**Background**

A robotics research group studies how two-legged machines run on open roads. It compares its data with those of adult runners, so it needs a running bipedal humanoid robot with adult proportions. The group builds the robots for its own experiments and for partner laboratories.

**Goals**

- Run on paved road, with up to 2.5 times the robot's weight on the ball of one foot.
- Run for 40 minutes on one battery, at a mean draw of 1,000 W from 48 V.
- Weigh 52 kg ready to run.
- Have the hip joint at least 850 mm above the ground with the leg straight, and stand no taller than 2.0 m, to pass through doors.
- Swing each thigh 95° forward and 40° back, and fold each knee by 115°.
- Use the arms for balance only; the hands carry nothing.

**Constraints**

- Thirty robots a year.
- The gait software drives twenty axes: six in each leg and four in each arm.
- It carries the group's own equipment: a spinning lidar, 87 mm across and 62 mm high, that sees the forward half of the horizon; a downward-looking scanner, 60 x 60 x 36 mm; two satellite antennas, 40 mm across and 45 mm high; and two computers, 104 x 104 x 62 mm and 104 x 66 x 34 mm.
- It works outdoors, in rain and road dust.
- One person changes the battery at the roadside without tools.
- A person running behind can stop the drives by hand. The computers keep recording, and releasing the stop restarts nothing.
- It hangs from a gantry by two shackles with 10 mm pins.
- The builder is a prototype machine shop. It has no hardened moulds or press tools, and assembles by hand.

---

**What running asks of the joints**

At 52 kg, 2.5 times the weight is 52 x 9.81 x 2.5 = 1,275 N.

- Ankle: the ball of the foot lies 105 mm ahead of the joint, so it needs 1,275 x 0.105 = 134 N m.
- Knee: earlier in the stance, with the shin leaning 20° and the force through the ankle, the lever is 500 x sin 20° = 171 mm, which gives 218 N m.
- Knee speed: folding 115° in 0.1 s takes 20 rad/s on average. That is also the drive's top speed, so starting and stopping lengthen the fold; whether the gait has that time must be worked out.

**1. Twenty axes, spent on legs and arms**

Six axes a leg and four an arm use up the twenty. The chest therefore sits directly on the pelvis, the neck is fixed and the hands are rigid. Thigh and shin are 400 and 500 mm long, which puts the hip about 975 mm above the road.

**2. Planetary drives with moderate ratios**

A strain-wave reducer of 100:1 would need 19,100 rpm at 20 rad/s. A single planetary stage of 4.6:1 would need a 55 N m motor. Two stages give 20.9:1: the motor turns at 4,000 rpm, and its 12.5 N m peak becomes 12.5 x 20.9 x 0.96 = 250 N m.

Hip pitch and knee share this drive. Hip roll and yaw share a 25:1 reducer, and the arms use a 58 mm drive of 36:1. Frameless motors, gears and bearings are bought. Housings, shields and flanges are turned and milled from 7075. Three dowels carry the torque into the next link, except at the elbows, where metal sleeves round the screws do so.

**3. Hip: roll, yaw, pitch, with the roll axis held at both ends**

The roll drives stand behind the pelvis. Hung from the roll drive alone, the hip would put the pitch drive's 250 N m across one output bearing. A trunnion in the front plate, 158 mm ahead of that bearing, turns this into a couple of 250 / 0.158 = 1.6 kN. The trunnion slides into its bearing by hand, so the front plate can go on last.

**4. The knee drive sits high in the thigh**

On the knee axis, the motor, gears and output bearing (2.2 kg) would swing at 400 mm. At 148 mm they save 2.2 x (0.400² - 0.148²) = 0.30 kg m², or 30 N m at the hip for every 100 rad/s². A toothed belt on pulleys of 42 mm radius would pull 250 / 0.042 = 6 kN and need constant tension. A milled rod between a 42 mm crank and an equal lever needs none.

The lever leans 22° forward of the rod line. Its effective arm is then 15.7 mm with the leg straight, 42 mm at 68° and 19.7 mm at 130°, so neither end of travel reaches a dead point. The rod is bowed to pass the knee's hub.

**5. Two small ankle drives work together**

One drive for ankle pitch alone would have to be the size of the hip roll drive, whose bought parts weigh 1.4 kg, and roll would need another. Two 58 mm drives across the shin, with 0.9 kg of bought parts between them, pull two rods behind the ankle. Together they pitch the foot; against each other they roll it. Cranks and horns are both 58 mm long. Each rod pulls close to the plane of its drive's output bearing, with an estimated 2.0 kN at worst against the bearing's 2.9 kN.

**6. Trunk: two milled frames with a battery drawer**

Two 8 mm side frames in 6061 carry the shoulders, the electronics and the panels. The battery slides in from the front, just above the pelvis. From behind, the leg cables that run down the back panel would be in its way. Fifty-two cells hold 960 Wh; thirty-nine would end flush with the pelvis, but last only 38 minutes. The case therefore reaches 54 mm ahead of the pelvis, and a collar stops it at the side frames. Two spring plungers hold the drawer, and a quarter turn parks them open. Fans draw air up between the cells, through water-repellent mesh.

**7. Light arms**

Tubes of 55 and 45 mm are combined with printed nylon shells. Nylon creeps under a screw head, so metal sleeves reach through the shell walls and the drive screws clamp metal on metal.

**8. Sensors on a mast**

The lidar stands on the neck. Two narrow posts, beside and slightly behind its axis, carry the scanner above it. They leave about 195° clear in front.

**9. Wiring and stopping**

With central motor drivers, fifteen phase leads would cross each hip's roll axis. Each drive has its own driver board instead, so a leg needs only 48 V and one CAN pair, passed from drive to drive in open loops. The stop button drops the main contactor. The computers are fed ahead of it, and only the start button arms the drives again.

**Making thirty a year**

- Thighs, shins, pelvis plates and hip links: milled from 7075 billet. Inside corners suit ordinary cutters.
- Housings, hubs and nuts: turned 7075.
- Knee cranks, axles and pivot pins: 42CrMo4 steel.
- Panels, deck and tray: laser-cut 5052, bent where needed.
- Shells, covers and hands: PA12 printed from powder, which needs no mould.
- Soles: foam with a rubber tread, glued to a curved aluminium plate.

**Order of assembly and service**

1. Build each drive on the bench.
2. Bolt the roll drives to the pelvis rear plate; add cradles, yaw drives, hip brackets and pitch drives.
3. Add the pelvis top plate with the side frames, then the front plate and trunnions.
4. Fit deck, electronics, top plate and side panels.
5. Fit the arms section by section, then the legs, each leg built complete beforehand.
6. Fit head, back panel, hatch and harnesses, then fill the trunk's grommets and the head's cable hole with silicone round their cables.
7. Close the remaining drive covers and the chest, then slide in the battery.

Drive covers come off without disturbing the rotor bearings, because the end shield has its own screws. The rear hatch opens onto the upper half of the power board.

**Check against the brief**

- Mass, 52 kg: **missed**. Trunk 12.7, battery 4.5, hips 12.2, thighs 15.0, shins 7.0, feet 1.2 and arms 6.0 add up to an estimated 58.6 kg. No cheap cut saves 6.6 kg, and stronger ankles will add roughly 0.4 kg. Will the buyer take 59 kg, drawing 1,000 x 59 / 52 = 1,135 W?
- 2.5 times weight: **missed** at 58.6 kg. The ankle then needs 58.6 x 9.81 x 2.5 x 0.105 = 151 N m, and the drives give an estimated 141 N m at toe-off, enough for 2.3 times. Even at 52 kg, 134 of an estimated 141 N m would leave only 5% in hand. Over the whole stride the ankle needs an estimated 62 N m rms against 55 rated, so its motors would also run hot. With a tenth in hand the ankles need longer motors and stronger gears, for 62 x 1.1 / 55 = 1.24 times the torque. Those drives, and what they ask of rods, bearings and cables, have to be worked out. At 59 kg the knee needs 218 x 59 / 52 = 247 of its 250 N m, too close to trust without a bench test. Its rms torque over the stride, against 85 N m rated, has yet to be calculated, as have the loads on the hip drives.
- 40 minutes: **met** by calculation, and to be tested. If the draw grows with the mass, 59 kg need 1,135 x 40 / 60 = 757 Wh. The pack's 960 Wh last 960 / 1,135 x 60 = 51 minutes.
- Mean draw of 1,000 W: **missed**, at an estimated 1,000 x 58.6 / 52 = 1,127 W, and to be tested. At 59 kg the main fuse carries 34 x 59 / 52 = 39 A rms, too much for a 40 A one, so it is rated 50 A. The peak grows likewise, to 135 x 59 / 52 = 153 A. Four cells abreast carry that at 38 A each, less than three at 135 A, but the pack is specified for 135 A and must be ordered for 153 A. Supply of 48 V: **met**.
- Hip height: **met**, about 975 mm against at least 850. Standing height: **met**, about 1,800 mm against at most 2,000.
- Thigh swing: **met**, 110° forward for 95° and 45° back for 40°. Knee: **met**, 130° for 115°.
- Arms for balance only, twenty axes, equipment carried, forward view: **met**, with about 195° clear for the 180° asked.
- Rain and dust: **to be tested**; the vents of the chest and the rear hatch are covered with the battery's mesh. The head has no vents, as they would face the sky, and the elbows have none either, like the shoulders' closed shells with the same drives. The grommets in the trunk's back and flanks and the hole in the back of the head are wider than their cables, so silicone fills them. The battery's lid is bedded in silicone too, as its joint lies in the rain. Water off the chest lands on the battery's roof, 2.5 mm below the chest's edge; the test must show that none runs back into the trunk. Cooling must be tested in that state.
- Battery change without tools: **met**, as two plungers turn by hand and 4.5 kg slide out by a handle. By one person at the roadside: **not shown**. Without brakes the robot must first lie with its front free, and the way to lay it so is still to be found.
- Stop from behind: **met** on the gantry, **missed** on the road, where it isn't safe until it is delayed. How button and main switch call for the lay-down, and the timer's circuit, have to be worked out.
- Gantry: **met**, with 11 mm holes and room for shackle eyes up to 22 mm across. The holes lie about 100 mm behind the trunk's middle, so the robot hangs leaning forward. At rest each lug carries 59 x 9.81 / 2 = 289 N; the pull of a caught fall on the lugs and their M4 screws needs its own sum.
- No hard tooling: **met**, as the made parts are milled, turned, cut, bent or printed. Thirty a year: **not shown** until the shop's hours per robot are estimated; not costed.

Trade-offs I accept:

- Full knee torque with a straight leg would put 250 / 0.0157 = 15.9 kN in the rod, 25 mm beside the drive's output bearing. The controller must cap the torque there, where running needs little. Uncapped, the bearing would bear 15.9 x (1 + 2 x 25 / 75) = 26.5 kN against its 24.3 kN, so the cap's value must be fixed before release.
- Ankle roll narrows beyond 30° toe-down.
- The controller must keep the hands clear of thighs and battery.
- The battery's lid stands about 35 mm ahead of the chest, so a forward fall can land on it. Drop tests must show that the cells stay whole.
- There are no brakes, so a stopped robot collapses unless it is tethered. I accept that only on the gantry: on the road, stop button and main switch must first have the controller lay the robot down, while a timer relay cuts the drives regardless. Tethered tests must set the delay.

The model below has neither the delayed stop nor the stronger ankles yet, and its pack is still specified for 135 A. All three, the knee's bench test, the battery's drop tests, the tests of rain and cooling, the sums still open above, the way to lay the robot down for a battery change and the buyer's answer hold up its release.

design.py (build123d, millimetres) builds the pieces and their assembly, and ends with product, the parts list, where each made piece names the folder of its shop programs. Its other words: bodies: what moves as one, the first standing still; joins: how the copies of a body hold; joints: a tree, each at 0 in the pose drawn; loops: pins that close a linkage; couples: gears, screws, belts and cables; order: each copy with the way it comes from, and how far; show: about six seconds of the product at work; yearly: how many are made in a year; spec: the ratings, loads, sizes and flows of such a product; drives: what moves each axis; tools: tool points with their payload; balances: it walks, flies, swims or balances; harnesses: wires and cables with their ends, holds and runs, cut to length; tolerances: datums, sizes and fits that matter, by piece. Part 1 of 5:

FILE: design.py
"""Running humanoid with twenty axes. Link frames: X forward, Y left, Z up; left pieces are drawn, right ones mirrored."""
import functools
import math
from bisect import bisect
from collections import defaultdict
from dataclasses import dataclass, replace
from itertools import accumulate

from build123d import *


# Skeleton
LEAN = 5
HIP_Y, HIP_ROLL_Z = 58, -74
LEG_OUT, HIP_DROP = 48, 134
THIGH, SHIN = 400, 500
SHOULDER_X, SHOULDER_Y, SHOULDER_Z = 30, 165, 352
UPPER_ARM, FOREARM = 265, 215
PELVIS_HEIGHT = 1001.8

# Stride, left and right: degrees about the link's axes, outward counted positive for roll, yaw and twist
POSE = {
    "hip roll": (4, -3), "hip yaw": (3, 3), "hip pitch": (31, -77), "knee": (20, 127), "ankle pitch": (34, -21), "ankle roll": (0, 0),
    "shoulder pitch": (-62, 65), "shoulder roll": (9, 25), "arm twist": (-9, 5), "elbow": (-73, -57),
}
LIMITS = {  # of each axis alone: the controller keeps the limbs apart, and narrows the ankle's roll beyond 30 degrees toe-down
    "hip roll": (-25, 45), "hip yaw": (-45, 45), "hip pitch": (-110, 45), "knee": (0, 130), "ankle pitch": (-30, 45), "ankle roll": (-20, 20),
    "shoulder pitch": (-120, 120), "shoulder roll": (-10, 120), "arm twist": (-90, 90), "elbow": (-130, 0),
}

# Metric screws: pitch and clearance hole
PITCH = {2: 0.4, 2.5: 0.45, 3: 0.5, 4: 0.7, 5: 0.8, 6: 1, 8: 1.25}
CLEAR = {2: 2.4, 2.5: 2.9, 3: 3.4, 4: 4.5, 5: 5.5, 6: 6.6, 8: 9}
CAP_HEAD = {2: (3.8, 1.5), 2.5: (4.5, 2), 3: (5.5, 2.5), 4: (7, 3), 5: (8.5, 4), 6: (10, 5), 8: (13, 6)}  # head, key
LEAD_IN, BEARING_FIT = 0.4, 0.01


@dataclass(frozen=True)
class Gearing:
    """A two-stage planetary set with its output bearing and output face"""
    name: str
    output: str  # the size of flange and bearing
    torque: tuple  # rated and peak N m
    bearing: tuple  # bore, outside, width
    shoulder: float  # bore of the faces that hold its outer ring
    collar: float  # of the flange, behind its inner ring
    ring: float
    module: float
    pitches: tuple  # diameters: output sun, output planet, input pinion
    faces: tuple  # tooth widths: output stage, input stage
    cheeks: tuple  # of the planet cage: front, rear
    dowel: float
    dowel_out: float  # how far the dowels stand out of the flange, into the link
    proud: float  # of the output face, before the bearing
    screw: float
    circle: float  # of screws and dowels
    pilot: float
    rotor_bearing: tuple
    sleeve: float  # of the pinion, wider than its tooth tips, over which the rotor's hub passes to sit on it
    key: tuple  # on that sleeve: width, height
    clip: tuple = ()  # spiral ring before the bearing: groove, outside, thickness
    nut: tuple = ()  # or a ring nut: thickness, pitch, and how far the thread's relief reaches under the bearing
    seat_fit: float = BEARING_FIT  # of the outer ring in the housing
    dog: float = 0  # length of the flats, where the dowels stand on dogs that are pressed into radial slots of the flange

    ring_pitch = property(lambda g: g.pitches[0] + 2 * g.pitches[1])
    planet_sweep = property(lambda g: g.ring_pitch + 2 * g.module)
    relief = property(lambda g: (g.bearing[0] - 1.6 * g.nut[1], 2 * g.nut[1]))  # diameter, width
    ratio = property(lambda g: round((1 + g.ring_pitch / g.pitches[0]) * (1 + g.ring_pitch / g.pitches[2]), 1))
    start = property(lambda g: g.bearing[2] + g.collar)
    teeth = property(lambda g: g.start + g.cheeks[0])
    carrier = property(lambda g: g.teeth + g.faces[0] + g.cheeks[1] + END_FLOAT)
    sun_z = property(lambda g: g.carrier + g.cheeks[1] + END_FLOAT)
    end = property(lambda g: g.sun_z + g.faces[1] + END_FLOAT + THRUST_PLATE)


@dataclass(frozen=True)
class Drive:
    """A joint drive. Its axis is Z, the output bearing's face lies on z = 0 and the motor behind it."""
    name: str
    gear: Gearing
    od: float
    motor: tuple  # outside, stack, end winding, air gap diameter, rotor bore, rim, slots, poles
    stack_z: float
    seat: float  # z of the mounting face
    mount: tuple  # screw, circle, count
    small: float  # cover and board screws
    cover_angles: tuple
    shield_angles: tuple
    board: tuple  # diameter, screw circle, screw angles
    cover_height: float

    slim = property(lambda d: d.board is SMALL_BOARD)
    family = property(lambda d: "Small" if d.slim else "Leg")
    rim_z = property(lambda d: d.stack_z + d.motor[1] + d.motor[2] + 2.5)
    shield_z = property(lambda d: d.rim_z + 1.5)
    board_z = property(lambda d: d.shield_z + BOARD_GAP)
    back_z = property(lambda d: d.shield_z + d.cover_height)
    cover_circle = property(lambda d: (d.od + d.motor[0]) / 2)
    lead_r = property(lambda d: round((d.motor[0] / 2 - d.motor[5] + d.motor[3] / 2 + 1.3) / 2))


BOARD_GAP, BOARD_T, PAD_T = 2.5, 1.6, 3  # the board squeezes its gap pad by a sixth
GAP_PADS = {"Leg": (-28, -13, 19), "Small": (-18.5, -10.5, 12)}  # x from and to, half width
LEG_BOARD, SMALL_BOARD = (80, 72, (60, 140, 220, 300)), (52, 45, (0, 120, 240))
LARGE_GEAR = Gearing("Large", "Large", (90, 260), (60, 90, 13), 81, 2, 84, 1, (21, 27, 21), (9, 4), (2, 2), 8, 6, 4, 6, 46, 20, (10, 19, 5), 24, (4, 1.6), nut=(3.7, 0.75, 1.3), seat_fit=0.04, dog=4)
MEDIUM_GEAR = Gearing("Medium", "Medium", (60, 165), (50, 80, 13), 72, 2, 78, 0.75, (18, 27, 18), (8, 3), (2, 2), 6, 6, 6.5, 6, 37, 14, (10, 19, 5), 20, (4, 1.6), nut=(6, 1, 0.5))
SMALL_GEAR = Gearing("Small", "Small", (15, 42), (30, 42, 7), 39.5, 1, 47, 0.5, (12, 15, 6), (5, 3), (1.5, 1.2), 4, 4, 5, 3, 22, 10, (8, 16, 5), 12, (2, 0.8), (29, 33.4, 0.66))
ANKLE_GEAR = replace(SMALL_GEAR, name="Ankle", torque=(30, 82), module=0.4, pitches=(9.2, 16.4, 6), faces=(11, 4), dowel_out=6)
LARGE = Drive("Large", LARGE_GEAR, 124, (115, 25, 6.5, 87, 72, 2.8, 24, 28), 38, 10, (4, 133, 10), 2.5, (40, 120, 240, 320), (80, 160, 200, 280), LEG_BOARD, 17)
ROLL = Drive("Roll", MEDIUM_GEAR, 110, (100, 15, 6, 75, 62, 2.5, 24, 28), 40, 6.5, (5, 96, 8), 2.5, (42, 120, 240, 318), (80, 160, 200, 280), LEG_BOARD, 17)
YAW = Drive("Yaw", MEDIUM_GEAR, 94, (85, 13, 5.5, 63, 51, 2.2, 18, 20), 40, 6.5, (5, 90, 8), 2.5, (50, 120, 240, 310), (80, 150, 210, 280), LEG_BOARD, 17)
SMALL = Drive("Small", SMALL_GEAR, 58, (50, 14, 4, 35, 26, 1.6, 18, 20), 25.5, 0, (3, 50, 6), 2, (60, 180, 300), (30, 150, 270), SMALL_BOARD, 12.5)
# At 52 kg a running stance, 2.5 times the body's weight on the ball of the foot, asks 134 N m of the two ankle drives, and 55 N m rms over the stride
ANKLE = replace(SMALL, name="Ankle", gear=ANKLE_GEAR, motor=(50, 22, *SMALL.motor[2:]), stack_z=32.5)  # the small motor, stacked longer to order
RING_FIT, HUB_STRAIN, CLIP_PLAY, KEY_ROOM, END_FLOAT, THRUST_PLATE = 0.07, 0.003, 0.14, 0.2, 0.2, 0.5
LOBES, LOBE_D, LOBE_H, DOWEL_FIT, DOWEL_RELIEF, DOG_ROOM, SHAFT_PRESS = 6, 11, 1.2, 0.02, 0.3, 0.5, 0.02
LARGE_FLANGE, FLANGE_T, YAW_FLANGE, YAW_FLANGE_T = 142, 6, 100, 15
RING_SEAT, RING_NIP = MEDIUM_GEAR.bearing[1] + 0.02, 0.03  # the plate under a hip roll or yaw drive takes half of the outer ring, and clamps it
NUT_WALL, PLANET_ROOM = 8, 0.5
ENCODER_ROD, ROD_HOLE, ENCODER_RODS, ROD_GRIP, SHAFT_BORE = 2, 2.05, {"Leg": 66, "Small": 54}, 8, 5
MAGNET_TOP, MAGNET_ROOM, OUTPUT_MAGNET, ROTOR_STUB = 1, 0.5, (4, 2), 7  # above the end shield; under the rotor's ring; outside and height
ROTOR_MAGNETS = {"Leg": (15, 22), "Small": (12, 18)}  # inside, outside; the chip lies over the rim, where the output's magnet adds under 4 % to the field
CLOCK_PIN, CLOCK_PIN_Z = (2, 6), 14  # in the twist drive, for the slit of the upper arm's tube
RETAINER_D, RETAINER_T, RETAINER_CIRCLE, RETAINER_SCREWS, RETAINER_NIP = 112, 3, 101, 12, 0.1  # the outer ring stands proud of its housing by the nip
PLUG_BAY_X, PLUG_BAY_W, PLUG_BAY_H, BRIDGE_X = 30, 54, 14.5, -17
HOODS = {"Roll": 19, "Hip": 19, "Knee": 26}  # how far they stand out from the drive
GLAND_Y, GLAND_L, GLAND_BACK, SEAL_SQUEEZE = 11, 6, 4.5, 0.4  # the two grommets in a hood's mouth: aside, length, middle behind the tip
GLAND_BORES = {"Leg": 9, "Ankle": 6}
ROLL_BRIDGE = (37, 110)  # radius and angle on the roll drive's cover
TIE_H, SADDLE_BASE = 4, 2
COVER_RIBS, SIDE_PORT = (5.5, 2.5), (24, 9)  # pitch and groove; width and height
SMALL_PLUG_X, SMALL_PLUG_Y, ANKLE_POWER_Y, ANKLE_CAN_Y = 15, 9, 12, 3.55
XT60, XT30, CAN_CABLE, YAW_SEAL_X, ANKLE_SEAL_T = (15.5, 8.2), (10.2, 5.2), 2.8, 34.5, 2
LEG_BOARD_FLAT, LEG_POWER_Y, LEG_CAN_Y = 32, 16.5, 4
LEG_PHASES, SMALL_PHASES = (-28.5, 8.8, 3), (-SMALL.lead_r, 6, 2.15)  # x, pitch and hole of the motor leads

# Pelvis and hips
PELVIS_X, PELVIS_Y, PELVIS_T, END_PLATE_T = 88, 82, 8, 12
END_SCREWS_Y, FRAME_SCREWS_X = (-62, -31, 0, 31, 62), (-60, -20, 20, 60)
TRUNNION_D, TRUNNION_CIRCLE, TRUNNION_SEAT, CRADLE_SEAT = 44, 36, 28, 37 - BEARING_FIT
TRUNNION_JOURNAL = 24.99  # g6 in a 6805 bearing: its inner ring stands still under the load, so the trunnion slides in by hand
CRADLE_FLOOR, CRADLE_T, CHEEK_IN, CHEEK_OUT, CHEEK_R = -33, 12, 58, 74, 25
HAUNCH_X, HAUNCH_H = 42, 7  # between the cheeks and the yaw drive
BRACKET_T, HIP_RING_T = 14, 12
ROLL_CLOCK, YAW_CLOCK, PITCH_CLOCK = 25, 180, 36  # the drives are turned so that their plugs look toward the cables

# Thigh: outlines are circles (x, z, radius) that the edge wraps, hollow where the radius is negative
THIGH_OUT, THIGH_IN, THIGH_SEAT, HIP_FACE = 62, -28, 28.6, 31
KNEE_DRIVE_Z, KNEE_R, EAR_IN, EAR_OUT = -148, 27, 21, 32
THIGH_R = 74.5
THIGH_OUTLINE = [(0, 0, THIGH_R), (0, KNEE_DRIVE_Z, THIGH_R), (-82, -290, -80), (0, -THIGH, KNEE_R), (-112, -255, 186)]
THIGH_CHANNEL = [(0, KNEE_DRIVE_Z, 71.5), (-82, -290, -89), (0, -THIGH, 18), (-112, -255, 177)]
THIGH_TAPER = [(THIGH_OUT, -238, 300), (EAR_OUT, -366, 100)]
THIGH_REAR_SLOPE, THIGH_CABLE_Y = 40.4, 50
CHANNEL_TOP, CHANNEL_END = -135, ((-40, -324), (80, -351))
THIGH_WINDOWS = [
    [(69, -40), (26, -76), (69, -114)], [(-68, -42), (-68, -112), (-28, -76)], [(60, -198), (14, -228), (60, -262)],
    [(19, -239), (37, -304), (58, -270)], [(-18, -228), (12, -298), (29, -298), (9, -229)], [(63, -275), (36, -316), (54, -322)],
]
THIGH_POCKETS = [
    [(36, -4), (36, -36), (54, -36), (54, -4)], [(34, -44), (34, -80), (56, -50)], [(56, -62), (34, -94), (56, -100)],
    [(34, -102), (34, -140), (56, -132), (56, -108)], [(36, -152), (36, -188), (54, -188), (54, -152)], [(56, -198), (28, -214), (52, -244)],
]
THIGH_HOLLOWS = [([(58, -202), (14, -226), (-10, -228), (5, -264), (61, -264)], 46), ([(8, -240), (12, -302), (56, -302), (61, -240)], 37)]  # from inside, to that y
HIP_RELIEF = [(90, -42), (63, -76)]  # half width and lower edge; it clears the hip drive, and its steps run square into the rim and the upper windows
THIGH_SCOOP, THIGH_SCOOP_Y = [(0, -318, 12), (-3, -358, 11)], 28
PLATE_SCREWS = [(70.3, -235), (62.2, -306), (-0.5, -312), (-17, -236)]
PLATE_DOWELS = [(68.5, -274), (-0.5, -268)]
HIP_CAP_D, HIP_CAP_CIRCLE, HIP_WEB = 136, 126, 10
HIP_CAP_VENTS = (78, 6.5, 3, 3)  # field, pitch, slot, count
LEVER, LEVER_ANGLE, ROD_T, CRANK_T = 42, 22, 11, 8
PIVOT_D, PIVOT_L, PIVOT_HEAD, PIVOT_THREAD, CRANK_PIN_D, CRANK_PIN_ROOT, RUNNING_FIT = 12, 12.2, 24, 14, 16, 1, 0.04
ROD_PIN_D, ROD_PIN_LOCK, LEVER_R = PIVOT_D - 0.03, 13, 13
CRANK_RELIEF = (-39, -338, 75)  # where the ankle's crank comes when the knee is folded
KNEE_BEARING, KNEE_CUP, KNEE_SHIELD = (20, 42, 15), 12, 0.3  # two 32004X tapered roller bearings (ISO 355: B = T = 15, C = 12), back to back
CUP_Y, CUP_SHOULDER, CAGE_ROOM, CONE_SHOULDER, KNEE_HUB = 10, 36.5, 2, 25, 46  # the 32004X's abutments
AXLE_D, EAR_BORE = KNEE_BEARING[0] + BEARING_FIT, KNEE_BEARING[0] + 3 * BEARING_FIT
AXLE_L, AXLE_THREAD, KNEE_SEAT, KNEE_BORE = 2 * EAR_OUT - 1, 16, KNEE_BEARING[1] - BEARING_FIT, 12

# Shin and foot
SHIN_HALF, SHIN_WAIST, FORK_IN, FORK_OUT = 20, 15, 20.1, 31.1
ANKLE_DRIVES = {"upper": (2, -92, 1), "lower": (2, -165, -1)}  # x, z, side of the crank (1: outside)
ROD_SLOT = [(-50, -31), (0, 22.8, 15.5), (50, -31)]  # floor of the knee rod's slot
SHIN_CABLE, SHIN_CABLE_D = (22, -128.5), 13
EYE_RELIEF = (-42, -125, 32)  # between the drives, where the lower rod's eye comes with the toe down
ANKLE_CRANK, ANKLE_CRANK_T, BALL_W = 58, 6, 16
HORN_X, HORN_Y, HORN_Z = -ANKLE_CRANK, 23, 11
ROD_LENGTH = {"upper": 400, "lower": 327}
ROD_END_REACH = 24
CROSS_X, CROSS_Y, CROSS_Z = 15, 19, 11
FOOT_Z, FOOT_PLATE_T, TOE_X, TOE_R, FOOT_PLATE_SWEEP = -32, 3, 105, 200, 21
KEEL_H = 14.5  # under the cross, where the push-off bends it most
FOOT_OUTLINE = [(-62, 0, 32), (20, -250, -221), (112, 19, 59), (168, 0, 19), (112, -19, 59), (20, 250, -221)]
FOOT_SCREWS = (-37, HORN_X, 45, 90)
SOLE_ROWS = [
    (-104, -20, 20, -61, -25, 4, -42), (-88, -31, 31, -67, -25, (5, 4), -45), (-74, -38, 38, -71, -26, (5, 5), -48), (-50, -40, 40, -73, -27, (5, 5), -50),
    (-15, -37, 37, -72, -28, (5, 5), -50), (25, -36, 36, -70, -29, (5, 5), -50), (75, -43, 43, -71, -29, (6, 5), -49), (115, -46, 46, -67, -28, (6, 5), -46),
    (150, -42, 42, -55, -23, (6, 4), -38), (170, -35, 35, -44, -17, (6, 4), -30), (182, -26, 26, -35, -13, (5, 3), -24), (194, -18, 18, -29, -11, (4, 3), -20),
]
SOLE_BEAD = (-3, 1.5, 2, 2, 2, 2, 2, 1.5, -3)  # how far the bead along each side stands out
OUTSOLE_SIDE = [(-50, 75, 150), (85, 87, 160)]
OUTSOLE_PLAN = [(-66, 0, 33), (5, -250, -220), (108, 19, 59), (174, 0, 17), (108, -19, 59), (5, 250, -220)]
SOLE_ENDS = dict(start=(6, "z"), end=(5, "z"))

# Arms
MOUNT_D, MOUNT_Y, MOUNT_CIRCLE, MOUNT_T = 100, 98, 70, 4
HUB_D, HUB_L, HUB_SCREW_Z, DOG_W, DOG_H = 51, 16, 11, 12, 8
DRIVE_SLEEVES, ELBOW_SLEEVES = (59, 1.5, 7), (36, 5, 5)  # outside and thickness of the ring, diameter of its sleeves
SLEEVE_ROOM = 0.7  # in the printed shells; epoxy fills it
ROLL_FACE, TWIST_FACE, ELBOW_FACE = 32, -49, -36  # output faces, from the shoulder's and the elbow's centre
SHOULDER_BARREL = [(32, -43), (41, -3), (35.5, 31)]  # radius, x
COWL_ROWS = [(-57, -33.5, 36, 33.3), (-44, -36, 43, 34), (-31, -38.5, 44.3, 35), (-18, -40, 43, 35), (-5, -40, 41, 35)]  # z, x from and to, half width
COWL_RIM = [(-50, -37.5), (-8, -25.5)]  # x, z; it falls to the rear, to keep a land beside the barrel
BARREL_R, DRIVE_BORE, CAP_SEAT = 32, 58.4, 70
ARM_TOP_D, ARM_D, ARM_BORE, ARM_END, ARM_SLIT = 61, 55, 52, 45, 2.2
CLAMP_Z, CLAMP_W, CLAMP_D, CLAMP_FLAT = -87, 16, 74, 36.3
FOREARM_D, FOREARM_WALL, FOREARM_START, TUBE_SCREW, TUBE_SCREWS, TUBE_CLOCK = 45, 1.5, 60, 9, 6, 30
CUFF_D, CUFF_W, CAP_FLAT = 53, 9, 46
PALM_ROWS = [(0, -24, 24, -24, 24, 2), (14, -25, 26, -21, 21, 2.1), (40, -36, 40, -17, 19, 2.6), (68, -42, 44, -14, 17, 3), (96, -41, 42, -13, 11, 3)]
FINGERS = [  # radius, then the joints from the knuckle to the tip
    (10, (31, 0, -84), (38, -12, -120), (43, -32, -136), (45, -50, -138)), (10, (10, 1, -86), (12, -15, -122), (14, -39, -131), (15, -56, -123)),
    (9.5, (-11, 0, -85), (-12, -19, -116), (-11, -42, -120), (-9, -56, -108)), (8.5, (-31, -1, -81), (-33, -19, -105), (-32, -37, -107), (-29, -48, -97)),
    (13, (22, -5, -34), (52, -16, -58), (66, -27, -88), (66, -36, -112)),
]

# Trunk
FRAME_IN, FRAME_OUT, PANEL_T, SHEET_T, LID_T = 73, 81, 1.5, 3, 2
BACK_X, FRAME_FRONT, FRAME_TOP, TOP_T = -86.5, 80, 390, 6
SEAM_Z, SEAM_X = 104, 70
CHEST_PROFILE = [(91, 110), (109, 280, 300), (105, 348, 30), (88, 396)]  # x, z, radius
CHEST_FLANK = [(88, 110), (102, 280, 300), (98, 348, 30), (86, 396)]
CHEST_FLAT, CHEST_WALL, CHEST_EDGE = 54, 2, 6
PANE_HALF, PANE_Z = 50, (126, 336)
GRILLES_Z, GRILLE_D = (304, 330), 20
UPPER_PANEL_SCREWS = [(-81, 136), (-81, 248), (-5, 110), (-5, 274), (-64, 380)]
LOWER_PANEL_SCREWS = [(-81, 50), (82, 8), (82, 36), (82, 72), (82, 97)]
CHEST_SCREWS = [(75, 142), (75, 252), (75, 384)]
BACK_SCREWS_Z, TOP_SCREWS_X = (20, 120, 325), (-76, -20, 64)
HATCH_Z, HATCH_LAP, HATCH_SCREWS_Z = (172, 306), 6, (185, 293)  # over the power board
DECK_Z, DECK_X, DECK_SCREWS = 108, (-62, 66), [(-50, 120), (50, 120)]
TRAY_X, TRAY_Z, TRAY_SCREWS, SHEET_FLANGE = -3, (130, 316), [(-16, 150), (-16, 295)], 19
LATCH = (61, 53)
BATTERY_X, BATTERY_Y, BATTERY_H = (-72, 142), 72.5, 106
CELL_PITCH, ROW_PITCH = 21.6, 19
BATTERY_SCREWS = [(y, z) for y in (-67, 67) for z in (9, 100)] + [(-50, 100), (10, 100)]
HANDLE_Y, HANDLE_Z, HANDLE_SCREW_ROOM, LID_SEAM = 62, 50, 3.5, (1.2, 0.3)
AIR_INLET, AIR_INLET_D = (37, 33), 36
VENT_X, VENT_Y, VENT_PITCH, VENT_W, MESH_LAP, MESH_T = 48, (10, 50), 8, 5, 5, 0.4  # in the battery's floor and roof, under the deck's windows
FANS, FAN_PITCH = [(-36, 266), (36, 266)], 50  # y, z on the back
BUTTONS = {"Stop button": (0, 325), "Start button": (58, 128), "Main switch": (-58, 128)}
GRIP_X, GRIP_Y, GRIP_Z, GRIP_WALL, GRIP_SCREWS = -58, 66, 343, 2, [(-28, 335), (28, 335)]  # room for a hand round the carrying bar
LUG_SCREWS_Z, LUG_FOOT, BAR, ANTENNA = (350, 370), 340, (-101, 381), (-138, 100)
POWER_BOARD, POWER_BOARD_Z, POWER_HOLES = (134, 96), 181, (124, 86)

# Head
NECK_X, HEAD_X, PLATE_T = 33, 37, 5
NECK_Z, NECK_H, NECK_CIRCLE = FRAME_TOP + TOP_T + PLATE_T, 54, 52
NECK_SCREWS = [(NECK_X + x, y) for x in (-42, 36) for y in (-46, 46)]
LIDAR_Z = NECK_Z + NECK_H + PLATE_T
LIDAR_PLUG = (-62, 54)  # x, z from the lidar's foot
POST_X, POST_Y, POST_H, POST_PITCH, HEAD_CABLE_Y = 18, 48, 102, 9, -13
POST_T, POST_FLARE, CROWN_CIRCLE = 6, (8, 30), 58
HEAD_Z, HEAD_D, LIGHT_H, HEAD_H, HEAD_CIRCLE = LIDAR_Z + POST_H, 126, 8, 45, 98


# ---------------------------------------------------------------- features

X, Y, Z = Vector(1, 0, 0), Vector(0, 1, 0), Vector(0, 0, 1)
CUT, KEEP = Mode.SUBTRACT, Mode.INTERSECT
UP, DOWN = (Align.CENTER, Align.CENTER, Align.MIN), (Align.CENTER, Align.CENTER, Align.MAX)


def polar(r, angle):
    return r * math.cos(math.radians(angle)), r * math.sin(math.radians(angle))


def seat(x, y, z, out=Z, x_dir=None):
    """A place on a face; its Z points out of the material, like a screw's."""
    return Plane((x, y, z), x_dir=x_dir or (Y if abs(out.X) > 0.9 else X), z_dir=out).location


def circle_of(place, diameter, angles, start=0):
    """Places on a bolt circle: a count, or the angles."""
    angles = [start + 360 * k / angles for k in range(angles)] if isinstance(angles, int) else angles
    return [place * Pos(*polar(diameter / 2, a)) for a in angles]


def radial(place, diameter, count, start=45):
    return [place * Rot(0, 0, start + 360 * k / count) * seat(diameter / 2, 0, 0, X) for k in range(count)]


def sunk(places, depth):
    return [p * Pos(0, 0, -depth) for p in places]


def closed(corners):
    """A face from corners that are one point, or the three points of an arc."""
    edges = []
    for corner, following in zip(corners, corners[1:] + corners[:1]):
        if len(corner) == 3:
            edges.append(Edge.make_three_point_arc(*corner))
        if (corner[-1] - following[0]).length > 1e-6:
            edges.append(Edge.make_line(corner[-1], following[0]))
    return Face(Wire(edges))


def outline(points, radius=0):
    """A sketch through points (u, v) or (u, v, corner radius)."""
    corners = []
    for k, point in enumerate(points):
        p, r = Vector(*point[:2]), point[2] if len(point) > 2 else radius
        a, b = ((Vector(*points[i % len(points)][:2]) - p).normalized() for i in (k - 1, k + 1))
        half = math.radians(a.get_angle(b)) / 2
        corners.append([p + a * (r / math.tan(half)), p + (a + b).normalized() * (r / math.sin(half) - r), p + b * (r / math.tan(half))] if r else [p])
    return closed(corners)


def rect(u0, u1, v0, v1, radius=0):
    return outline([(u0, v0), (u1, v0), (u1, v1), (u0, v1)], radius)


def disc(u, v, diameter):
    return Pos(u, v) * Face(Wire.make_circle(diameter / 2))


def wrapped(circles, inset=0):
    """A sketch whose edge runs anticlockwise round circles (u, v, r), as a belt does."""
    circles, normals, corners = [(Vector(u, v), r - inset) for u, v, r in circles], [], []
    for (a, r), (b, s) in zip(circles, circles[1:] + circles[:1]):
        normals.append(math.degrees(math.atan2((b - a).Y, (b - a).X) - math.acos((r - s) / (b - a).length)))
    for k, (centre, r) in enumerate(circles):
        turn = (normals[k] - normals[k - 1]) % 360 - 360 * (r < 0)
        corners.append([centre + Vector(*polar(r, normals[k - 1] + turn * f)) for f in (0, 0.5, 1)])
    return closed(corners)


def slab(sketches, axis, start, end, mode=Mode.ADD):
    """Extrudes sketches along an axis. They are drawn in (y, z) for "x", (x, z) for "y" and (x, y) for "z"."""
    plane, way = {"x": (Plane.YZ, X), "y": (Plane.XZ, Y), "z": (Plane.XY, Z)}[axis]
    faces = [Pos(way * min(start, end)) * (plane * s) for s in (sketches if isinstance(sketches, list) else [sketches])]
    return extrude(faces, abs(end - start), dir=way, mode=mode)


def turned(points, place=Location(), mode=Mode.ADD):
    """Revolves a profile of (diameter, z) about the place's Z; a third number chamfers that corner."""
    corners = []
    for k, point in enumerate(points):
        before, p, after = (Vector(q[0] / 2, 0, q[1]) for q in (points[k - 1], point, points[(k + 1) % len(points)]))
        corners += [[p + (q - p).normalized() * point[2]] for q in (before, after)] if len(point) > 2 else [[p]]
    revolve(place * closed(corners), Axis.Z.located(place), mode=mode)


def ring(inside, outside, z0, z1, place=Location(), mode=Mode.ADD, edge=0):
    turned([(d, z, edge) if edge and d else (d, z) for d, z in ((inside, z0), (outside, z0), (outside, z1), (inside, z1))], place, mode)


def bosses(places, diameter, height):
    with Locations(*places):
        Cylinder(diameter / 2, height, align=UP)


def holes(places, diameter, depth):
    with Locations(*places):
        Cylinder(diameter / 2, depth, align=DOWN, mode=CUT)


def lead_in(places, diameter, size=LEAD_IN):
    with Locations(*places):
        Cone(diameter / 2 - 0.1, diameter / 2 + size, size + 0.1, align=DOWN, mode=CUT)


def tapped(places, size, depth):
    """Blind threads; the tap drill runs on three pitches and ends in its point."""
    core, drilled = size - PITCH[size], depth + 3 * PITCH[size]
    holes(places, size, depth)
    holes(places, core, drilled)
    with Locations(*sunk(places, drilled)):
        Cone(0, core / 2, core / 2 * math.tan(math.radians(20)), align=DOWN, mode=CUT)


def countersunk(places, size, depth):
    holes(places, CLEAR[size], depth)
    lead_in(places, CLEAR[size], (2.24 * size - CLEAR[size]) / 2)


def counterbored(places, size, depth, head):
    holes(places, CLEAR[size], depth)
    holes(places, CAP_HEAD[size][0] + 1, head)


def mirrored(part):
    with BuildPart() as other:
        add(part.mirror(Plane.XZ))
    return other.part


def section(x, y0, y1, z0, z1, n, mid, slope, side):
    """The outline across X at x: y0 to y1 wide at height mid, z0 to z1 high. n: 2 an ellipse, 3 full, 6 nearly square; (above, below) if they differ. Both halves lean in from mid by slope, the draft."""
    y, half, edges = (y0 + y1) / 2, (y1 - y0) / 2, []
    for high, power in zip((z1 - mid, z0 - mid), n if isinstance(n, tuple) else (n, n)):
        if abs(high) < 1e-6:
            edges.append(Edge.make_line((x, y1, mid), (x, y0, mid)))
            continue
        lean = min(slope * abs(high), 0.6 * half)
        turns = [k * math.pi / 400 for k in range(401)]
        rise = [abs(math.sin(t)) ** (2 / power) if 0 < k < 400 else 0 for k, t in enumerate(turns)]
        fine = [Vector(x, y + (half - lean * r) * math.copysign(abs(math.cos(t)) ** (2 / power), math.cos(t)), mid + high * r) for t, r in zip(turns, rise)]
        run = [0, *accumulate((b - a).length for a, b in zip(fine, fine[1:]))]
        spots = [(bisect(run, s := run[-1] * k / 12) - 1, s) for k in range(1, 12)]
        points = [fine[0], *(fine[i] + (fine[i + 1] - fine[i]) * ((s - run[i]) / (run[i + 1] - run[i])) for i, s in spots), fine[-1]]
        ways = [Vector(0, -lean, way * high).normalized() * (run[-1] / 12) for way in (1, -1)]
        edges.append(Edge.make_spline(points, ways, parameters=list(range(13)), scale=False))
    return Wire([edges[side < 0], Edge.make_line((x, y0, mid), (x, y1, mid))] if side else edges)


def rounded(s, depth, how):
    """Rows that close the end s over depth: a "dome", a barrel about "y" or "z" (which narrows at its tip, for draft), or "flat" with an edge of that radius."""
    x, y0, y1, z0, z1, n, mid = s
    y, out = (y0 + y1) / 2, []
    for f in (0.12, 0.2, 0.3, 0.4, 0.5, 0.6, 0.7, 0.8, 0.87, 0.93, 0.97, 0.99, 1):
        fy, fz = {"dome": (f, f), "y": (1, f), "z": (f, 1 - (1 - f) ** 4 * 1.3), "flat": (1, 1)}[how]
        edge = abs(depth) * (1 - f) * (how == "flat")
        out.append((x + depth * (1 - math.sqrt(1 - f * f)), y + (y0 - y) * fy + edge, y + (y1 - y) * fy - edge, mid + (z0 - mid) * fz + edge, mid + (z1 - mid) * fz - edge, n, mid))
    return out


def even(rows):
    """Rows at even steps, on curves that pass through the given ones and never overshoot them: a loft through uneven sections bulges."""
    flat = [(*r[:5], *(r[5] if isinstance(r[5], tuple) else (r[5], r[5])), r[6]) for r in rows]
    steps = [math.hypot(b[0] - a[0], max(abs(v - u) for u, v in zip(a[1:5], b[1:5]))) for a, b in zip(flat, flat[1:])]
    rates = [[(v - u) / h for u, v in zip(a, b)] for a, b, h in zip(flat, flat[1:], steps)]
    slopes = [rates[0], *([2 * p * q / (p + q) if p * q > 0 else 0 for p, q in zip(a, b)] for a, b in zip(rates, rates[1:])), rates[-1]]
    out, count = [], min(max(round(sum(steps) / 15), 20), 40)
    for i in range(count):
        s, k = i * sum(steps) / (count - 1), 0
        while k < len(steps) - 1 and s > steps[k]:
            s, k = s - steps[k], k + 1
        t, h = s / steps[k], steps[k]
        r = [(1 + 2 * t) * (1 - t) ** 2 * a + t * (1 - t) ** 2 * h * p + t * t * (3 - 2 * t) * b + t * t * (t - 1) * h * q for a, b, p, q in zip(flat[k], flat[k + 1], slopes[k], slopes[k + 1])]
        out.append((*r[:5], (r[5], r[6]), r[7]))
    return out


def laid(rows, wall, start, end, past):
    rows = [(*r[:5], r[5] if len(r) > 5 else 2.5, r[6] if len(r) > 6 else (r[3] + r[4]) / 2) for r in rows]
    if wall:
        slope = lambda k, i: (rows[min(k + 1, len(rows) - 1)][i] - rows[max(k - 1, 0)][i]) / (rows[min(k + 1, len(rows) - 1)][0] - rows[max(k - 1, 0)][0])
        rows = [(r[0], *(r[i] + wall * math.hypot(1, slope(k, i)) * (1 if i % 2 else -1) for i in range(1, 5)), *r[5:]) for k, r in enumerate(rows)]
    for way, how in ((1, start), (-1, end)):
        first, rest = (rows[0], rows[1:]) if way > 0 else (rows[-1], rows[-2::-1])
        first = (first[0] + way * (wall if how else -past * bool(wall)), *first[1:])
        rows = ((rounded(first, way * max(how[0] - wall, 1), how[1]) if how else [first]) + rest)[::way]
    return even(rows)


def body(rows, wall=0.0, start=None, end=None, side=0, past=1.0, draft=1.5, at=Plane.XY):
    """A smooth solid along X through rows (x, y0, y1, z0, z1, n, mid); n and mid may be left off; mid = z0 (a flat bottom) is for solid bodies with square or dome ends only.
    start, end: (depth, "dome", "y", "z" or "flat") closes that end inside the first or last x, round or with an edge radius, and the next row lies further in than depth; None cuts it square and leaves it open.
    With wall: the room inside, which runs past an open end. side: 1 or -1 gives only what lies above or below mid; a room then reaches 1 past it, so that a half shell is the one less the other. at: where X, Y and Z lie."""
    rows = [(*r[:6], r[6] - side * bool(wall)) for r in laid(rows, wall, start, end, past)]
    near = [(rows[max(k - 1, 0)], rows[min(k + 1, len(rows) - 1)]) for k in range(len(rows))]
    steep = [min(math.hypot(1, max(abs(b[1] - a[1]), abs(b[2] - a[2])) / (b[0] - a[0])), 4) for a, b in near]
    return Solid.make_loft([at * section(*r, math.tan(math.radians(draft)) * s, side) for r, s in zip(rows, steep)])


# ---------------------------------------------------------------- joint drives

FRONT = Rot(180, 0, 0)  # turns a drive's frame to look out of its output side


def output_screws(place, gear):
    return circle_of(place, gear.circle, 6, 30)


def output_dowels(place, gear):
    return circle_of(place, gear.circle, 3)


def dogs(gear, width, room=0):
    """Outlines of the cage's three dogs, or of their slots, which have room at both ends."""
    with BuildSketch(mode=Mode.PRIVATE) as sketch:
        with PolarLocations((gear.circle - gear.dog) / 2, 3):
            SlotCenterToCenter(gear.dog + 2 * room, width)
    return sketch.faces()


def output_holes(place, gear, depth, heads=None, play=0):
    """The holes of a link on a drive's output, from the side of the screw heads: pilot, fitted dowels and screws."""
    holes([place], gear.pilot + play, depth)
    lead_in([place * Pos(0, 0, -depth) * FRONT], gear.pilot + play)
    holes(output_dowels(place, gear), gear.dowel + DOWEL_FIT + play, depth)
    if heads == "flush":
        countersunk(output_screws(place, gear), gear.screw, depth)
    else:
        holes(output_screws(place, gear), CLEAR[gear.screw], depth)
        if heads:
            holes(output_screws(place, gear), CAP_HEAD[gear.screw][0] + 0.5, heads)


def mount_screws(place, drive):
    return circle_of(place, drive.mount[1], drive.mount[2], 180 / drive.mount[2])


def mount_holes(place, drive, depth):
    """The holes of a plate that carries a drive by its front face, from the side of the screw heads."""
    holes([place], drive.gear.shoulder, depth)
    countersunk(mount_screws(place, drive), drive.mount[0], depth)
    if drive.seat:
        holes([place * Pos(0, 0, -depth) * FRONT], RING_SEAT, drive.seat - RING_NIP)
        lead_in([place * Pos(0, 0, -depth) * FRONT], RING_SEAT)


def lobes(gear, z):
    """The middles of the round keys on a ring gear."""
    return circle_of(Pos(0, 0, z), gear.ring + 2 * LOBE_H - LOBE_D, LOBES)


def clock_pins(place=Location()):
    return radial(place * Pos(0, 0, CLOCK_PIN_Z), SMALL.od, 2, 90)


def housing(drive):
    """Warmed to take its output bearing and ring gear, both with retaining compound."""
    gear, (stator, _, winding, _, _, rim, _, _) = drive.gear, drive.motor
    bore, width, room, front = gear.bearing[1] - gear.seat_fit, gear.bearing[2], drive.stack_z - winding - 1, RETAINER_NIP if drive is LARGE else drive.seat
    sweep, step = gear.planet_sweep + 2 * PLANET_ROOM, [(gear.shoulder, gear.teeth)]
    if sweep > gear.shoulder:  # relieved under the planets' teeth
        step = [(sweep, gear.teeth), (sweep, gear.teeth - PLANET_ROOM), (gear.shoulder, gear.teeth - PLANET_ROOM)]
    if drive is LARGE:
        nose = [(drive.od, front, 0.5), (drive.od, drive.seat - FLANGE_T), (LARGE_FLANGE, drive.seat - FLANGE_T, 0.3), (LARGE_FLANGE, drive.seat, 0.3), (drive.od, drive.seat)]
    elif drive is YAW:
        nose = [(YAW_FLANGE, front, 0.5), (YAW_FLANGE, front + YAW_FLANGE_T, 0.5), (drive.od, front + YAW_FLANGE_T)]
    else:
        nose = [(drive.od, front, 0.5)]
    with BuildPart() as part:
        turned([(bore, front, LEAD_IN), *nose, (drive.od, drive.rim_z), (stator + 0.05, drive.rim_z, 0.3), (stator + 0.05, drive.stack_z),
                (stator - 2 * rim + 1, drive.stack_z), (stator - 2 * rim + 1, room), (gear.ring, room, LEAD_IN), (gear.ring, gear.teeth),
                *step, (gear.shoulder, width), (bore, width)])
        holes(lobes(gear, drive.rim_z), LOBE_D, drive.rim_z - gear.teeth)
        if drive is LARGE:
            holes(mount_screws(Pos(0, 0, drive.seat), drive), CLEAR[drive.mount[0]], FLANGE_T)
            tapped(circle_of(Pos(0, 0, front) * FRONT, RETAINER_CIRCLE, RETAINER_SCREWS), 3, 6)
        else:
            tapped(mount_screws(Pos(0, 0, drive.seat) * FRONT, drive), drive.mount[0], 2 * drive.mount[0] + 1)
        tapped(circle_of(Pos(0, 0, drive.rim_z), drive.cover_circle, drive.cover_angles + drive.shield_angles), drive.small, 5.5)
        if drive is SMALL:
            holes(clock_pins(), CLOCK_PIN[0], (drive.od - gear.ring) / 2 + 1)
    return part.part


def retainer(outside, gear, thickness, circle, screws):
    with BuildPart() as part:
        ring(gear.shoulder, outside, -thickness, 0, edge=0.3)
        countersunk(circle_of(Pos(0, 0, -thickness) * FRONT, circle, screws, 30), 3, thickness)
    return part.part


def output_flange(gear):
    """The encoder's rod is bonded in its middle, and centred in the rotor's shaft while the glue sets. Sealant fills the ends of the dogs' slots."""
    (bore, _, width), tip, grip = gear.bearing, -gear.proud - 2.5, gear.start - ROD_GRIP
    face, journal = Pos(0, 0, -gear.proud) * FRONT, bore + BEARING_FIT
    if gear.clip:
        groove, slot = gear.clip[0], gear.clip[2] + CLIP_PLAY
        neck = [(journal, -gear.proud, LEAD_IN), (journal, -slot), (groove, -slot), (groove, 0), (journal, 0)]
    else:
        (groove, slot), (_, pitch, under) = gear.relief, gear.nut
        neck = [(journal, -gear.proud, 0.6 * pitch), (journal, under - slot), (groove, under - slot), (groove, under), (journal, under)]
    with BuildPart() as part:
        turned([(2 * ENCODER_ROD, tip), (gear.pilot - 0.04, tip, LEAD_IN), (gear.pilot - 0.04, -gear.proud), *neck, (journal, width), (bore + 4, width), (bore + 4, gear.start),
                (ROD_HOLE, gear.start), (ROD_HOLE, grip), (2 * ENCODER_ROD, grip - ENCODER_ROD / 2 * math.tan(math.radians(20)))])
        tapped(output_screws(face, gear), gear.screw, gear.proud + gear.start - 5)
        if gear.dog:
            slab(dogs(gear, gear.dowel - DOWEL_FIT, DOG_ROOM), "z", -gear.proud, gear.start, CUT)
        else:
            holes(output_dowels(face, gear), gear.dowel - DOWEL_FIT, gear.proud + gear.start)
    return part.part


def ring_nut(gear):
    """Clamps the inner ring of a crossed roller bearing; set with thread lock and a pin spanner."""
    bore, thickness = gear.bearing[0], gear.nut[0]
    with BuildPart() as part:
        turned([(bore, -thickness), (bore + 2 * NUT_WALL, -thickness, 0.5), (bore + 2 * NUT_WALL, 0, 0.5), (bore, 0)])
        holes(circle_of(Location(), bore + NUT_WALL, 4), 4, thickness)
    return part.part


def retaining_ring(gear):
    """Takes the thrust that would push the flange in through its bearing. Its two turns of flat wire are one ring"""
    groove, outside, thickness = gear.clip
    with BuildPart() as part:
        ring(groove, outside, -thickness, 0)
    return part.part


def key_top(gear):
    return gear.sleeve / 2 + gear.key[1]


def rotor_hub(drive):
    bore, z0, z1 = drive.motor[4], drive.stack_z - 2, drive.stack_z + drive.motor[1] + 2
    with BuildPart() as part:
        turned([(drive.gear.sleeve, z0), (bore - 0.04, z0, LEAD_IN), (bore - 0.04, z1), (bore + 2, z1), (bore + 2, z1 + 1), (bore - 4, z1 + 1),
                (bore - 4, z0 + 6), (drive.gear.sleeve, z0 + 6, LEAD_IN)])
        slab(rect(0, key_top(drive.gear) + KEY_ROOM, -drive.gear.key[0] / 2, drive.gear.key[0] / 2), "z", z0, z0 + 6, CUT)
    return part.part


def rotor_bearing_z(drive):
    return drive.stack_z + 6.5, drive.shield_z - MAGNET_ROOM - drive.gear.rotor_bearing[2]


def end_shield(drive):
    bore, width, rim = drive.gear.rotor_bearing[1] - BEARING_FIT, drive.gear.rotor_bearing[2], drive.od - 0.3
    front, rear = rotor_bearing_z(drive)
    back, well = Pos(0, 0, drive.shield_z), ROTOR_MAGNETS[drive.family][1] + 2 * MAGNET_ROOM
    posts = circle_of(back, *drive.board[1:])
    with BuildPart() as part:
        turned([(bore, front, LEAD_IN), (bore + 5, front), (bore + 5, drive.rim_z - 1.5), (drive.motor[0], drive.rim_z - 1.5, LEAD_IN), (drive.motor[0], drive.rim_z),
                (rim, drive.rim_z), (rim, drive.shield_z), (well, drive.shield_z), (well, rear + width), (bore, rear + width),
                (bore, rear), (bore - 2, rear), (bore - 2, front + width), (bore, front + width)])
        bosses(posts, 2 * drive.small + 0.4, BOARD_GAP)
        holes(sunk(posts, -BOARD_GAP), drive.small, BOARD_GAP + 3)
        holes(circle_of(back, drive.cover_circle, drive.cover_angles + drive.shield_angles), drive.small + 0.2, 1.5)
        half, wide = (6, 2.2) if drive.slim else (10, 2.6)
        slab(wrapped([(-drive.lead_r, -half, wide), (-drive.lead_r, half, wide)]), "z", drive.rim_z - 2, drive.shield_z, CUT)  # phase leads, sealed in with silicone
    return part.part


def tie_bridge(place):
    """An arch for a cable tie; the cable runs along the place's X."""
    arch = rect(-4, 4, -1, TIE_H, 0.8) - rect(-2.2, 2.2, 1, TIE_H - 1.4)
    extrude(place * (Plane.XZ * arch), 3, both=True)


def roll_bridge(k):
    return Rot(0, 0, k * ROLL_BRIDGE[1]) * Pos(ROLL_BRIDGE[0], 0, ROLL.cover_height) * Rot(0, 0, k * (180 - ROLL_CLOCK - ROLL_BRIDGE[1]))


def hood_plan(drive, hood):
    side, rim = PLUG_BAY_W / 2 + 4, drive.od / 2
    return outline([(PLUG_BAY_X, -side), (rim - 4, -side, 8), (rim + hood, -22, 3), (rim + hood, 22, 3), (rim - 4, side, 8), (PLUG_BAY_X, side)])


def hood_screw(drive, hood):
    return Pos(drive.od / 2 + hood - GLAND_BACK, 0, drive.cover_height - 1)


def gland_place(drive, hood, k):
    return seat(drive.od / 2 + hood - GLAND_BACK, k * GLAND_Y, PLUG_BAY_H / 2, X)


def hood_floor(drive, hood):
    """Closes a hood from below, bedded in silicone. Its lip lies on the end shield; its post holds both grommets and takes the screw"""
    middle, post = drive.od / 2 + hood - GLAND_BACK, GLAND_Y - PLUG_BAY_H / 2
    with BuildPart() as part:
        slab(hood_plan(drive, hood) - disc(0, 0, drive.od + 0.6), "z", -2, 0)
        slab((disc(0, 0, drive.od + 8) - disc(0, 0, drive.od - 5)) & rect(0, middle, -17, 17), "z", 0, 1.2)
        slab(rect(middle - GLAND_BACK, middle + GLAND_BACK, -post - 1.5, post + 1.5), "z", 0, PLUG_BAY_H)
        slab([rect(middle - GLAND_L / 2, middle + GLAND_L / 2, k * post, k * GLAND_Y) for k in (1, -1)], "z", 0, PLUG_BAY_H, CUT)
        holes([Pos(middle, 0, PLUG_BAY_H)], 2.3, 10)
    return part.part


def hood_grommet(bore):
    """Slit on one side to go round its bundle; the hood squeezes it shut"""
    half = (PLUG_BAY_H + SEAL_SQUEEZE) / 2
    with BuildPart() as part:
        slab(rect(-half, half, -half, half, 0.5) - disc(0, 0, bore), "z", -GLAND_L / 2, GLAND_L / 2)
    return part.part


def tight_on(plug):
    """An opening in foam, cut smaller than the plug that it grips."""
    x, y = (size / 2 - SEAL_SQUEEZE for size in plug)
    return rect(-x, x, -y, y, 0.5)


def make_yaw_plug_seal():
    """Closed-cell foam that fills the cover's mouth round the plugs; its lower edge stands on the end shield"""
    half, board = PLUG_BAY_W / 2 + SEAL_SQUEEZE, BOARD_GAP + BOARD_T
    with BuildPart() as part:
        slab(rect(-half, half, -SEAL_SQUEEZE, PLUG_BAY_H + SEAL_SQUEEZE, 0.5), "z", 0, 3)
        for k in (1, -1):
            slab([Pos(k * LEG_POWER_Y, board + XT60[1] / 2) * tight_on(XT60), disc(k * LEG_CAN_Y, board + 2.1, CAN_CABLE)], "z", 0, 3, CUT)
    return part.part


def make_ankle_plug_seal():
    """Closed-cell foam, stuck over the cover's window, that closes round the plugs"""
    with BuildPart() as part:
        slab(rect(SMALL_PLUG_X - 11, ANKLE.od, -SMALL_PLUG_Y - 10, SMALL_PLUG_Y + 10, 3) & disc(0, 0, ANKLE.od - 2), "z", 0, ANKLE_SEAL_T)
        for k in (1, -1):
            slab([Pos(SMALL_PLUG_X, k * ANKLE_POWER_Y) * tight_on(XT30), disc(SMALL_PLUG_X, k * ANKLE_CAN_Y, CAN_CABLE)], "z", 0, ANKLE_SEAL_T, CUT)
    return part.part


def make_socket_blank():
    """A patch of the same foam over the two free sockets at the end of a leg's bus"""
    with BuildPart() as part:
        slab(rect(SMALL_PLUG_X - 6, SMALL_PLUG_X + 6, -SMALL_PLUG_Y - 10, 0, 2), "z", 0, ANKLE_SEAL_T)
    return part.part


def chevrons(field, pitch, width, count):
    """Four sets of nested slots, whose tips point to the middle; the innermost of each is an open eye."""
    starts = [(pitch - width) / 2 + k * pitch for k in range(count + 1)]
    slots = [rect(a, field, a, field, 7) - rect(a + width, field, a + width, field, 7 - width) for a in starts[:-1]] + [rect(starts[-1], field, starts[-1], field, 2)]
    return [Rot(0, 0, turn) * (slot & disc(0, 0, field)) for slot in slots for turn in range(45, 360, 90)]

def drive_cover(drive, hood=0):
    """Its rim lies on z = 0, bedded in silicone. The plugs leave toward +X under a roof, or through the back of the small size."""
    od, top, half = drive.od - 0.5 * drive.slim, drive.cover_height, PLUG_BAY_W / 2
    wall, edge = (1.5, 2) if drive.slim else (2, 7)
    notch, tip = CAP_HEAD[drive.small][0] / 2 + 0.3, od / 2 + hood
    notches = lambda angles, r: [Rot(0, 0, a) * wrapped([(drive.cover_circle / 2, 0, r), (od / 2 + 1, 0, r)]) for a in angles]
    with BuildPart() as room:
        turned([(0, 0), (od - 2 * wall, 0), (od - 2 * wall, top - wall, edge - 1), (0, top - wall)])
        slab(notches(drive.cover_angles + drive.shield_angles * (not drive.slim), notch + 1.1), "z", 0, top, CUT)
        if drive.slim:
            slab(rect(BRIDGE_X - 3.5, BRIDGE_X + 3.5, -6, 6), "z", top - wall - 2.5, top, CUT)
    with BuildPart() as part:
        turned([(0, 0), (od, 0), (od, top, edge), (0, top)])
        if hood:
            jamb = GLAND_Y + PLUG_BAY_H / 2
            throat = [(PLUG_BAY_X, half), (od / 2 - 4, half), (tip - 13, 23), (tip - 8, jamb), (tip - 1, jamb), (tip + 1, jamb + 2)]
            slab(hood_plan(drive, hood), "z", 0, top - 1)
            slab(outline([(x, -y) for x, y in throat] + throat[::-1]), "z", 0, PLUG_BAY_H, CUT)
            holes([hood_screw(drive, hood)], CLEAR[3], 2)
        elif not drive.slim:
            slab(rect(PLUG_BAY_X - 6, tip - 4, -half - 2, half + 2, 2), "z", 0, top - 1)
            slab(rect(PLUG_BAY_X - 4, tip, -half, half), "z", 0, PLUG_BAY_H, CUT)
        add(room.part, mode=CUT)
        slab(notches(drive.cover_angles, notch), "z", 2, top, CUT)
        slab(notches(drive.shield_angles, notch), "z", 0, drive.small + 0.3 if drive.slim else top, CUT)  # round the end shield's screws
        holes(circle_of(Pos(0, 0, 2), drive.cover_circle, drive.cover_angles), drive.small + 0.3, 2)
        if drive.slim:
            slab(rect(SMALL_PLUG_X - 7, SMALL_PLUG_X + 7, -SMALL_PLUG_Y - 6, SMALL_PLUG_Y + 6, 1), "z", top - 3, top, CUT)
            slab(rect(-5, 5, top - wall - 1.5, top) - rect(-2, 2, top - wall, top), "x", BRIDGE_X - 2.5, BRIDGE_X + 2.5, CUT)  # closed way for a cable tie
        else:
            field = od - 2 * edge - 14
            slab(chevrons(field, *COVER_RIBS, round(0.27 * field / COVER_RIBS[0])), "z", top - 0.8, top, CUT)
        if drive is LARGE:
            slab((disc(0, 0, od + 2) - disc(0, 0, od - 1.6)) & rect(-od, 0, -SIDE_PORT[0] / 2, SIDE_PORT[0] / 2), "z", 2, 2 + SIDE_PORT[1], CUT)  # knock-out for a sensor's lead
        if drive is ROLL:
            for k in (1, -1):
                tie_bridge(roll_bridge(k))
            slab(rect(-od / 2 - 1, wall + 1 - od / 2, -1.5, 1.5), "z", 0, 1.5, CUT)  # drain and breather, underneath
    return part.part


def driver_board(drive):
    with BuildPart() as part:
        Cylinder(drive.board[0] / 2, BOARD_T, align=UP)
        holes(circle_of(Pos(0, 0, BOARD_T), *drive.board[1:]), drive.small + 0.2, BOARD_T)
        x, pitch, hole = SMALL_PHASES if drive.slim else LEG_PHASES
        holes([Pos(x, k * pitch, BOARD_T) for k in (-1, 0, 1)], hole, BOARD_T)
        if drive.slim:
            holes(circle_of(Pos(0, 0, BOARD_T), drive.cover_circle, drive.cover_angles), 7.4, BOARD_T)
        else:
            slab(rect(-LEG_BOARD_FLAT, LEG_BOARD_FLAT, -50, 50), "z", 0, BOARD_T, KEEP)
    return part.part


def gap_pad(drive):
    """Drawn at its free thickness."""
    x0, x1, half = GAP_PADS[drive.family]
    with BuildPart() as part:
        slab(rect(x0, x1, -half, half, 1), "z", 0, PAD_T)
    return part.part


def stator(drive):
    od, stack, winding, gap, _, rim, slots, _ = drive.motor
    with BuildPart() as part:
        turned([(gap, 0), (gap + 2.6, 0), (gap + 2.6, -winding, 1), (od - 2 * rim, -winding, 1), (od - 2 * rim, 0), (od, 0, 0.4), (od, stack), (od - 2 * rim, stack),
                (od - 2 * rim, stack + winding, 1), (gap + 2.6, stack + winding, 1), (gap + 2.6, stack), (gap, stack)])
        with Locations((0, 0, -winding), (0, 0, stack + winding)), PolarLocations(drive.lead_r, slots, 180 / slots):
            Box((od - gap) / 2 + 2, 1, winding * 1.5, mode=CUT)  # between the coils
    return part.part


def magnet_ring(drive):
    _, stack, _, gap, bore, _, _, poles = drive.motor
    with BuildPart() as part:
        ring(bore, gap - 1.2, -2, stack + 2)
        with Locations((0, 0, stack / 2)), PolarLocations(gap / 2 - 0.6, poles):
            Box(3, 0.5, stack + 4, mode=CUT)
    return part.part


def ring_gear(gear):
    """Shrunk into the warmed housing with retaining compound; its lobes take the torque."""
    pitch, plate = gear.ring_pitch + 0.2, gear.end - THRUST_PLATE
    with BuildPart() as part:
        turned([(0, gear.teeth), (gear.ring + RING_FIT, gear.teeth, 0.5), (gear.ring + RING_FIT, gear.end), (0, gear.end)])
        bosses(lobes(gear, gear.teeth), LOBE_D - 0.04, gear.end - gear.teeth)
        turned([(0, gear.teeth), (pitch, gear.teeth), (pitch, plate), (gear.pitches[2] + 3, plate), (gear.pitches[2] + 3, gear.end), (0, gear.end)], mode=CUT)
    return part.part


def planet_set(gear):
    """Four output planets run on pins held at both ends by a steel cage, whose three dowels drive flange and link.
    The dowels end as diamond pins: their lands bear the torque, and they are relieved toward and away from the axis, so that all three go in and share it.
    With the second sun, the first carrier and its planets they are one solid without teeth"""
    (sun, planet, pinion), cage, cheek = gear.pitches, gear.ring_pitch - 4, gear.cheeks[1]
    first, post, tip = (gear.ring_pitch - pinion) / 2, round(cage / 7), -gear.proud - gear.dowel_out
    ridge, root = gear.dowel / 2 - DOWEL_RELIEF, DOG_ROOM - gear.proud
    diamond = outline([(ridge, 0), (0, gear.dowel), (-ridge, 0), (0, -gear.dowel)])
    with BuildPart() as part:
        for place in output_dowels(Location(), gear):
            turned([(0, tip), (gear.dowel, tip, 0.3), (gear.dowel, root), (0, root)], place)
        slab([place * diamond for place in output_dowels(Location(), gear)], "z", tip, root, KEEP)
        if gear.dog:
            slab(dogs(gear, gear.dowel), "z", root, gear.start)
        else:
            bosses(output_dowels(Pos(0, 0, root), gear), gear.dowel, gear.start - root)
        ring(0, cage, gear.start, gear.teeth)
        bosses(circle_of(Pos(0, 0, gear.teeth), sun + planet, 4), planet - 0.2, gear.faces[0])
        bosses(circle_of(Pos(0, 0, gear.teeth), cage - post - 1, 4, 45), post, gear.faces[0])
        ring(0, cage, gear.teeth + gear.faces[0], gear.carrier - END_FLOAT)
        ring(0, sun + 1, gear.teeth, gear.carrier)
        ring(0, pinion + first + gear.dowel + 4, gear.carrier, gear.carrier + cheek)
        bosses(circle_of(Pos(0, 0, gear.carrier + cheek), pinion + first, 3, 60), first - 0.2, gear.faces[1] + END_FLOAT)
        ring(0, ENCODER_ROD + 0.5, gear.start, gear.end, mode=CUT)
    return part.part


def sun_pinion(drive):
    """The reducer's hollow input pinion, with a keyed sleeve."""
    gear, hub, way = drive.gear, drive.stack_z - 2, ENCODER_ROD + 0.5
    pinion, nose, tight = gear.pitches[2], gear.rotor_bearing[0], gear.sleeve * (1 + HUB_STRAIN)
    with BuildPart() as part:
        turned([(way, gear.sun_z), (pinion, gear.sun_z, 0.3), (pinion, hub), (tight, hub, 0.3), (tight, hub + 6), (gear.sleeve + 3, hub + 6), (gear.sleeve + 3, hub + 7.5),
                (nose, hub + 7.5, 0.3), (nose, hub + 1), (way, hub + 1)])
        slab(rect(nose / 2 + 1, key_top(gear), 0.01 - gear.key[0] / 2, gear.key[0] / 2 - 0.01), "z", hub + 0.3, hub + 6)  # its key
    return part.part


def rotor_shaft(drive):
    """Pressed into the pinion's sleeve with retaining compound. It carries the rotor and its encoder ring, but no torque; the output's encoder rod runs through it."""
    bore, nose, front, top = drive.gear.rotor_bearing[0], drive.stack_z - 0.5, rotor_bearing_z(drive)[0], drive.shield_z + MAGNET_TOP
    journal, stub, shoulder = bore + BEARING_FIT / 2, ROTOR_STUB - 0.04, drive.shield_z - MAGNET_ROOM
    with BuildPart() as part:
        turned([(SHAFT_BORE, nose), (bore + SHAFT_PRESS, nose, 0.3), (bore + SHAFT_PRESS, front - 1), (bore + 2, front - 1), (bore + 2, front), (journal, front),
                (journal, shoulder, 0.3), (stub, shoulder), (stub, top), (SHAFT_BORE, top)])
    return part.part


def encoder_rod(size):
    """Brings the output's angle back to the driver board; its rear end lies on z = 0."""
    with BuildPart() as part:
        Cylinder(ENCODER_ROD / 2, ENCODER_RODS[size], align=DOWN)
    return part.part


def bearing_ring(size, outer):
    bore, outside, width = size
    wall = (outside - bore) * 0.35
    with BuildPart() as part:
        ring(*((bore + wall + 0.1, outside) if outer else (bore, bore + wall)), 0, width, edge=0.3)
        if outer:  # its seals lie below the faces
            for z in (0, width - 0.5):
                ring(0, outside - wall, z, z + 0.5, mode=CUT)
    return part.part


def make_output_encoder_magnet():
    with BuildPart() as part:
        ring(ENCODER_ROD + 0.04, OUTPUT_MAGNET[0], -OUTPUT_MAGNET[1], 0)
    return part.part


def rotor_encoder_magnet(drive):
    """The ring with its aluminium hub, whose collar stands on the bearing's inner ring."""
    with BuildPart() as part:
        ring(ROTOR_STUB, ROTOR_MAGNETS[drive.family][1], -MAGNET_TOP, 0)
        ring(ROTOR_STUB, drive.gear.rotor_bearing[0] + 2, -MAGNET_TOP - MAGNET_ROOM, -MAGNET_TOP)
    return part.part


def screw(standard, size, length):
    head, key = CAP_HEAD.get(size, (5.5, 2))
    shank = [(0, -length), (size, -length, 0.12 * size)]
    crown = {
        "ISO4762": [(size, 0), (head, 0), (head, size, 0.1 * size), (0, size)],
        "ISO7380": [(size, 0), (1.9 * size, 0), (1.9 * size, 0.1 * size), (1.55 * size, 0.38 * size), (0.9 * size, 0.55 * size), (0, 0.55 * size)],
        "ISO10642": [(size, -0.62 * size), (2.24 * size, 0), (0, 0)],
        "ISO4026": [(size, 0), (0, 0)],
        "TAPPING": [(size, 0), (head, 0), (head, 2.3, 0.9), (0, 2.3)],
    }[standard]
    with BuildPart() as part:
        turned(shank + crown)
        with BuildSketch(Plane.XY.offset(crown[-1][1])):
            RegularPolygon({"ISO4762": key, "ISO4026": size / 2}.get(standard, 0.8 * key) / 2, 6, major_radius=False)
        extrude(amount=-0.45 * size, mode=CUT)
    return part.part


# ---------------------------------------------------------------- pelvis and hips

END_PLATE_X = PELVIS_X - END_PLATE_T
ROLL_OUTPUT_X = -PELVIS_X + ROLL.seat + MEDIUM_GEAR.proud
YAW_OUTPUT_Z = CRADLE_FLOOR - YAW.seat - MEDIUM_GEAR.proud
HIP_RING_Y = LEG_OUT + HIP_FACE - LARGE_GEAR.proud - LARGE.seat
FRAME_Y = (FRAME_IN + FRAME_OUT) / 2
CRADLE_SADDLES = {s: seat(-(CHEEK_IN + CHEEK_OUT) / 2, -s * CHEEK_R, -22, Y * -s, -Z) for s in (1, -1)}
IMU_SEATS = [seat(-PELVIS_X, y, -19, -X) for y in (-15, 15)]


def roll_mount(side):
    return seat(-END_PLATE_X, side * HIP_Y, HIP_ROLL_Z, X, Z) * Rot(0, 0, side * ROLL_CLOCK)
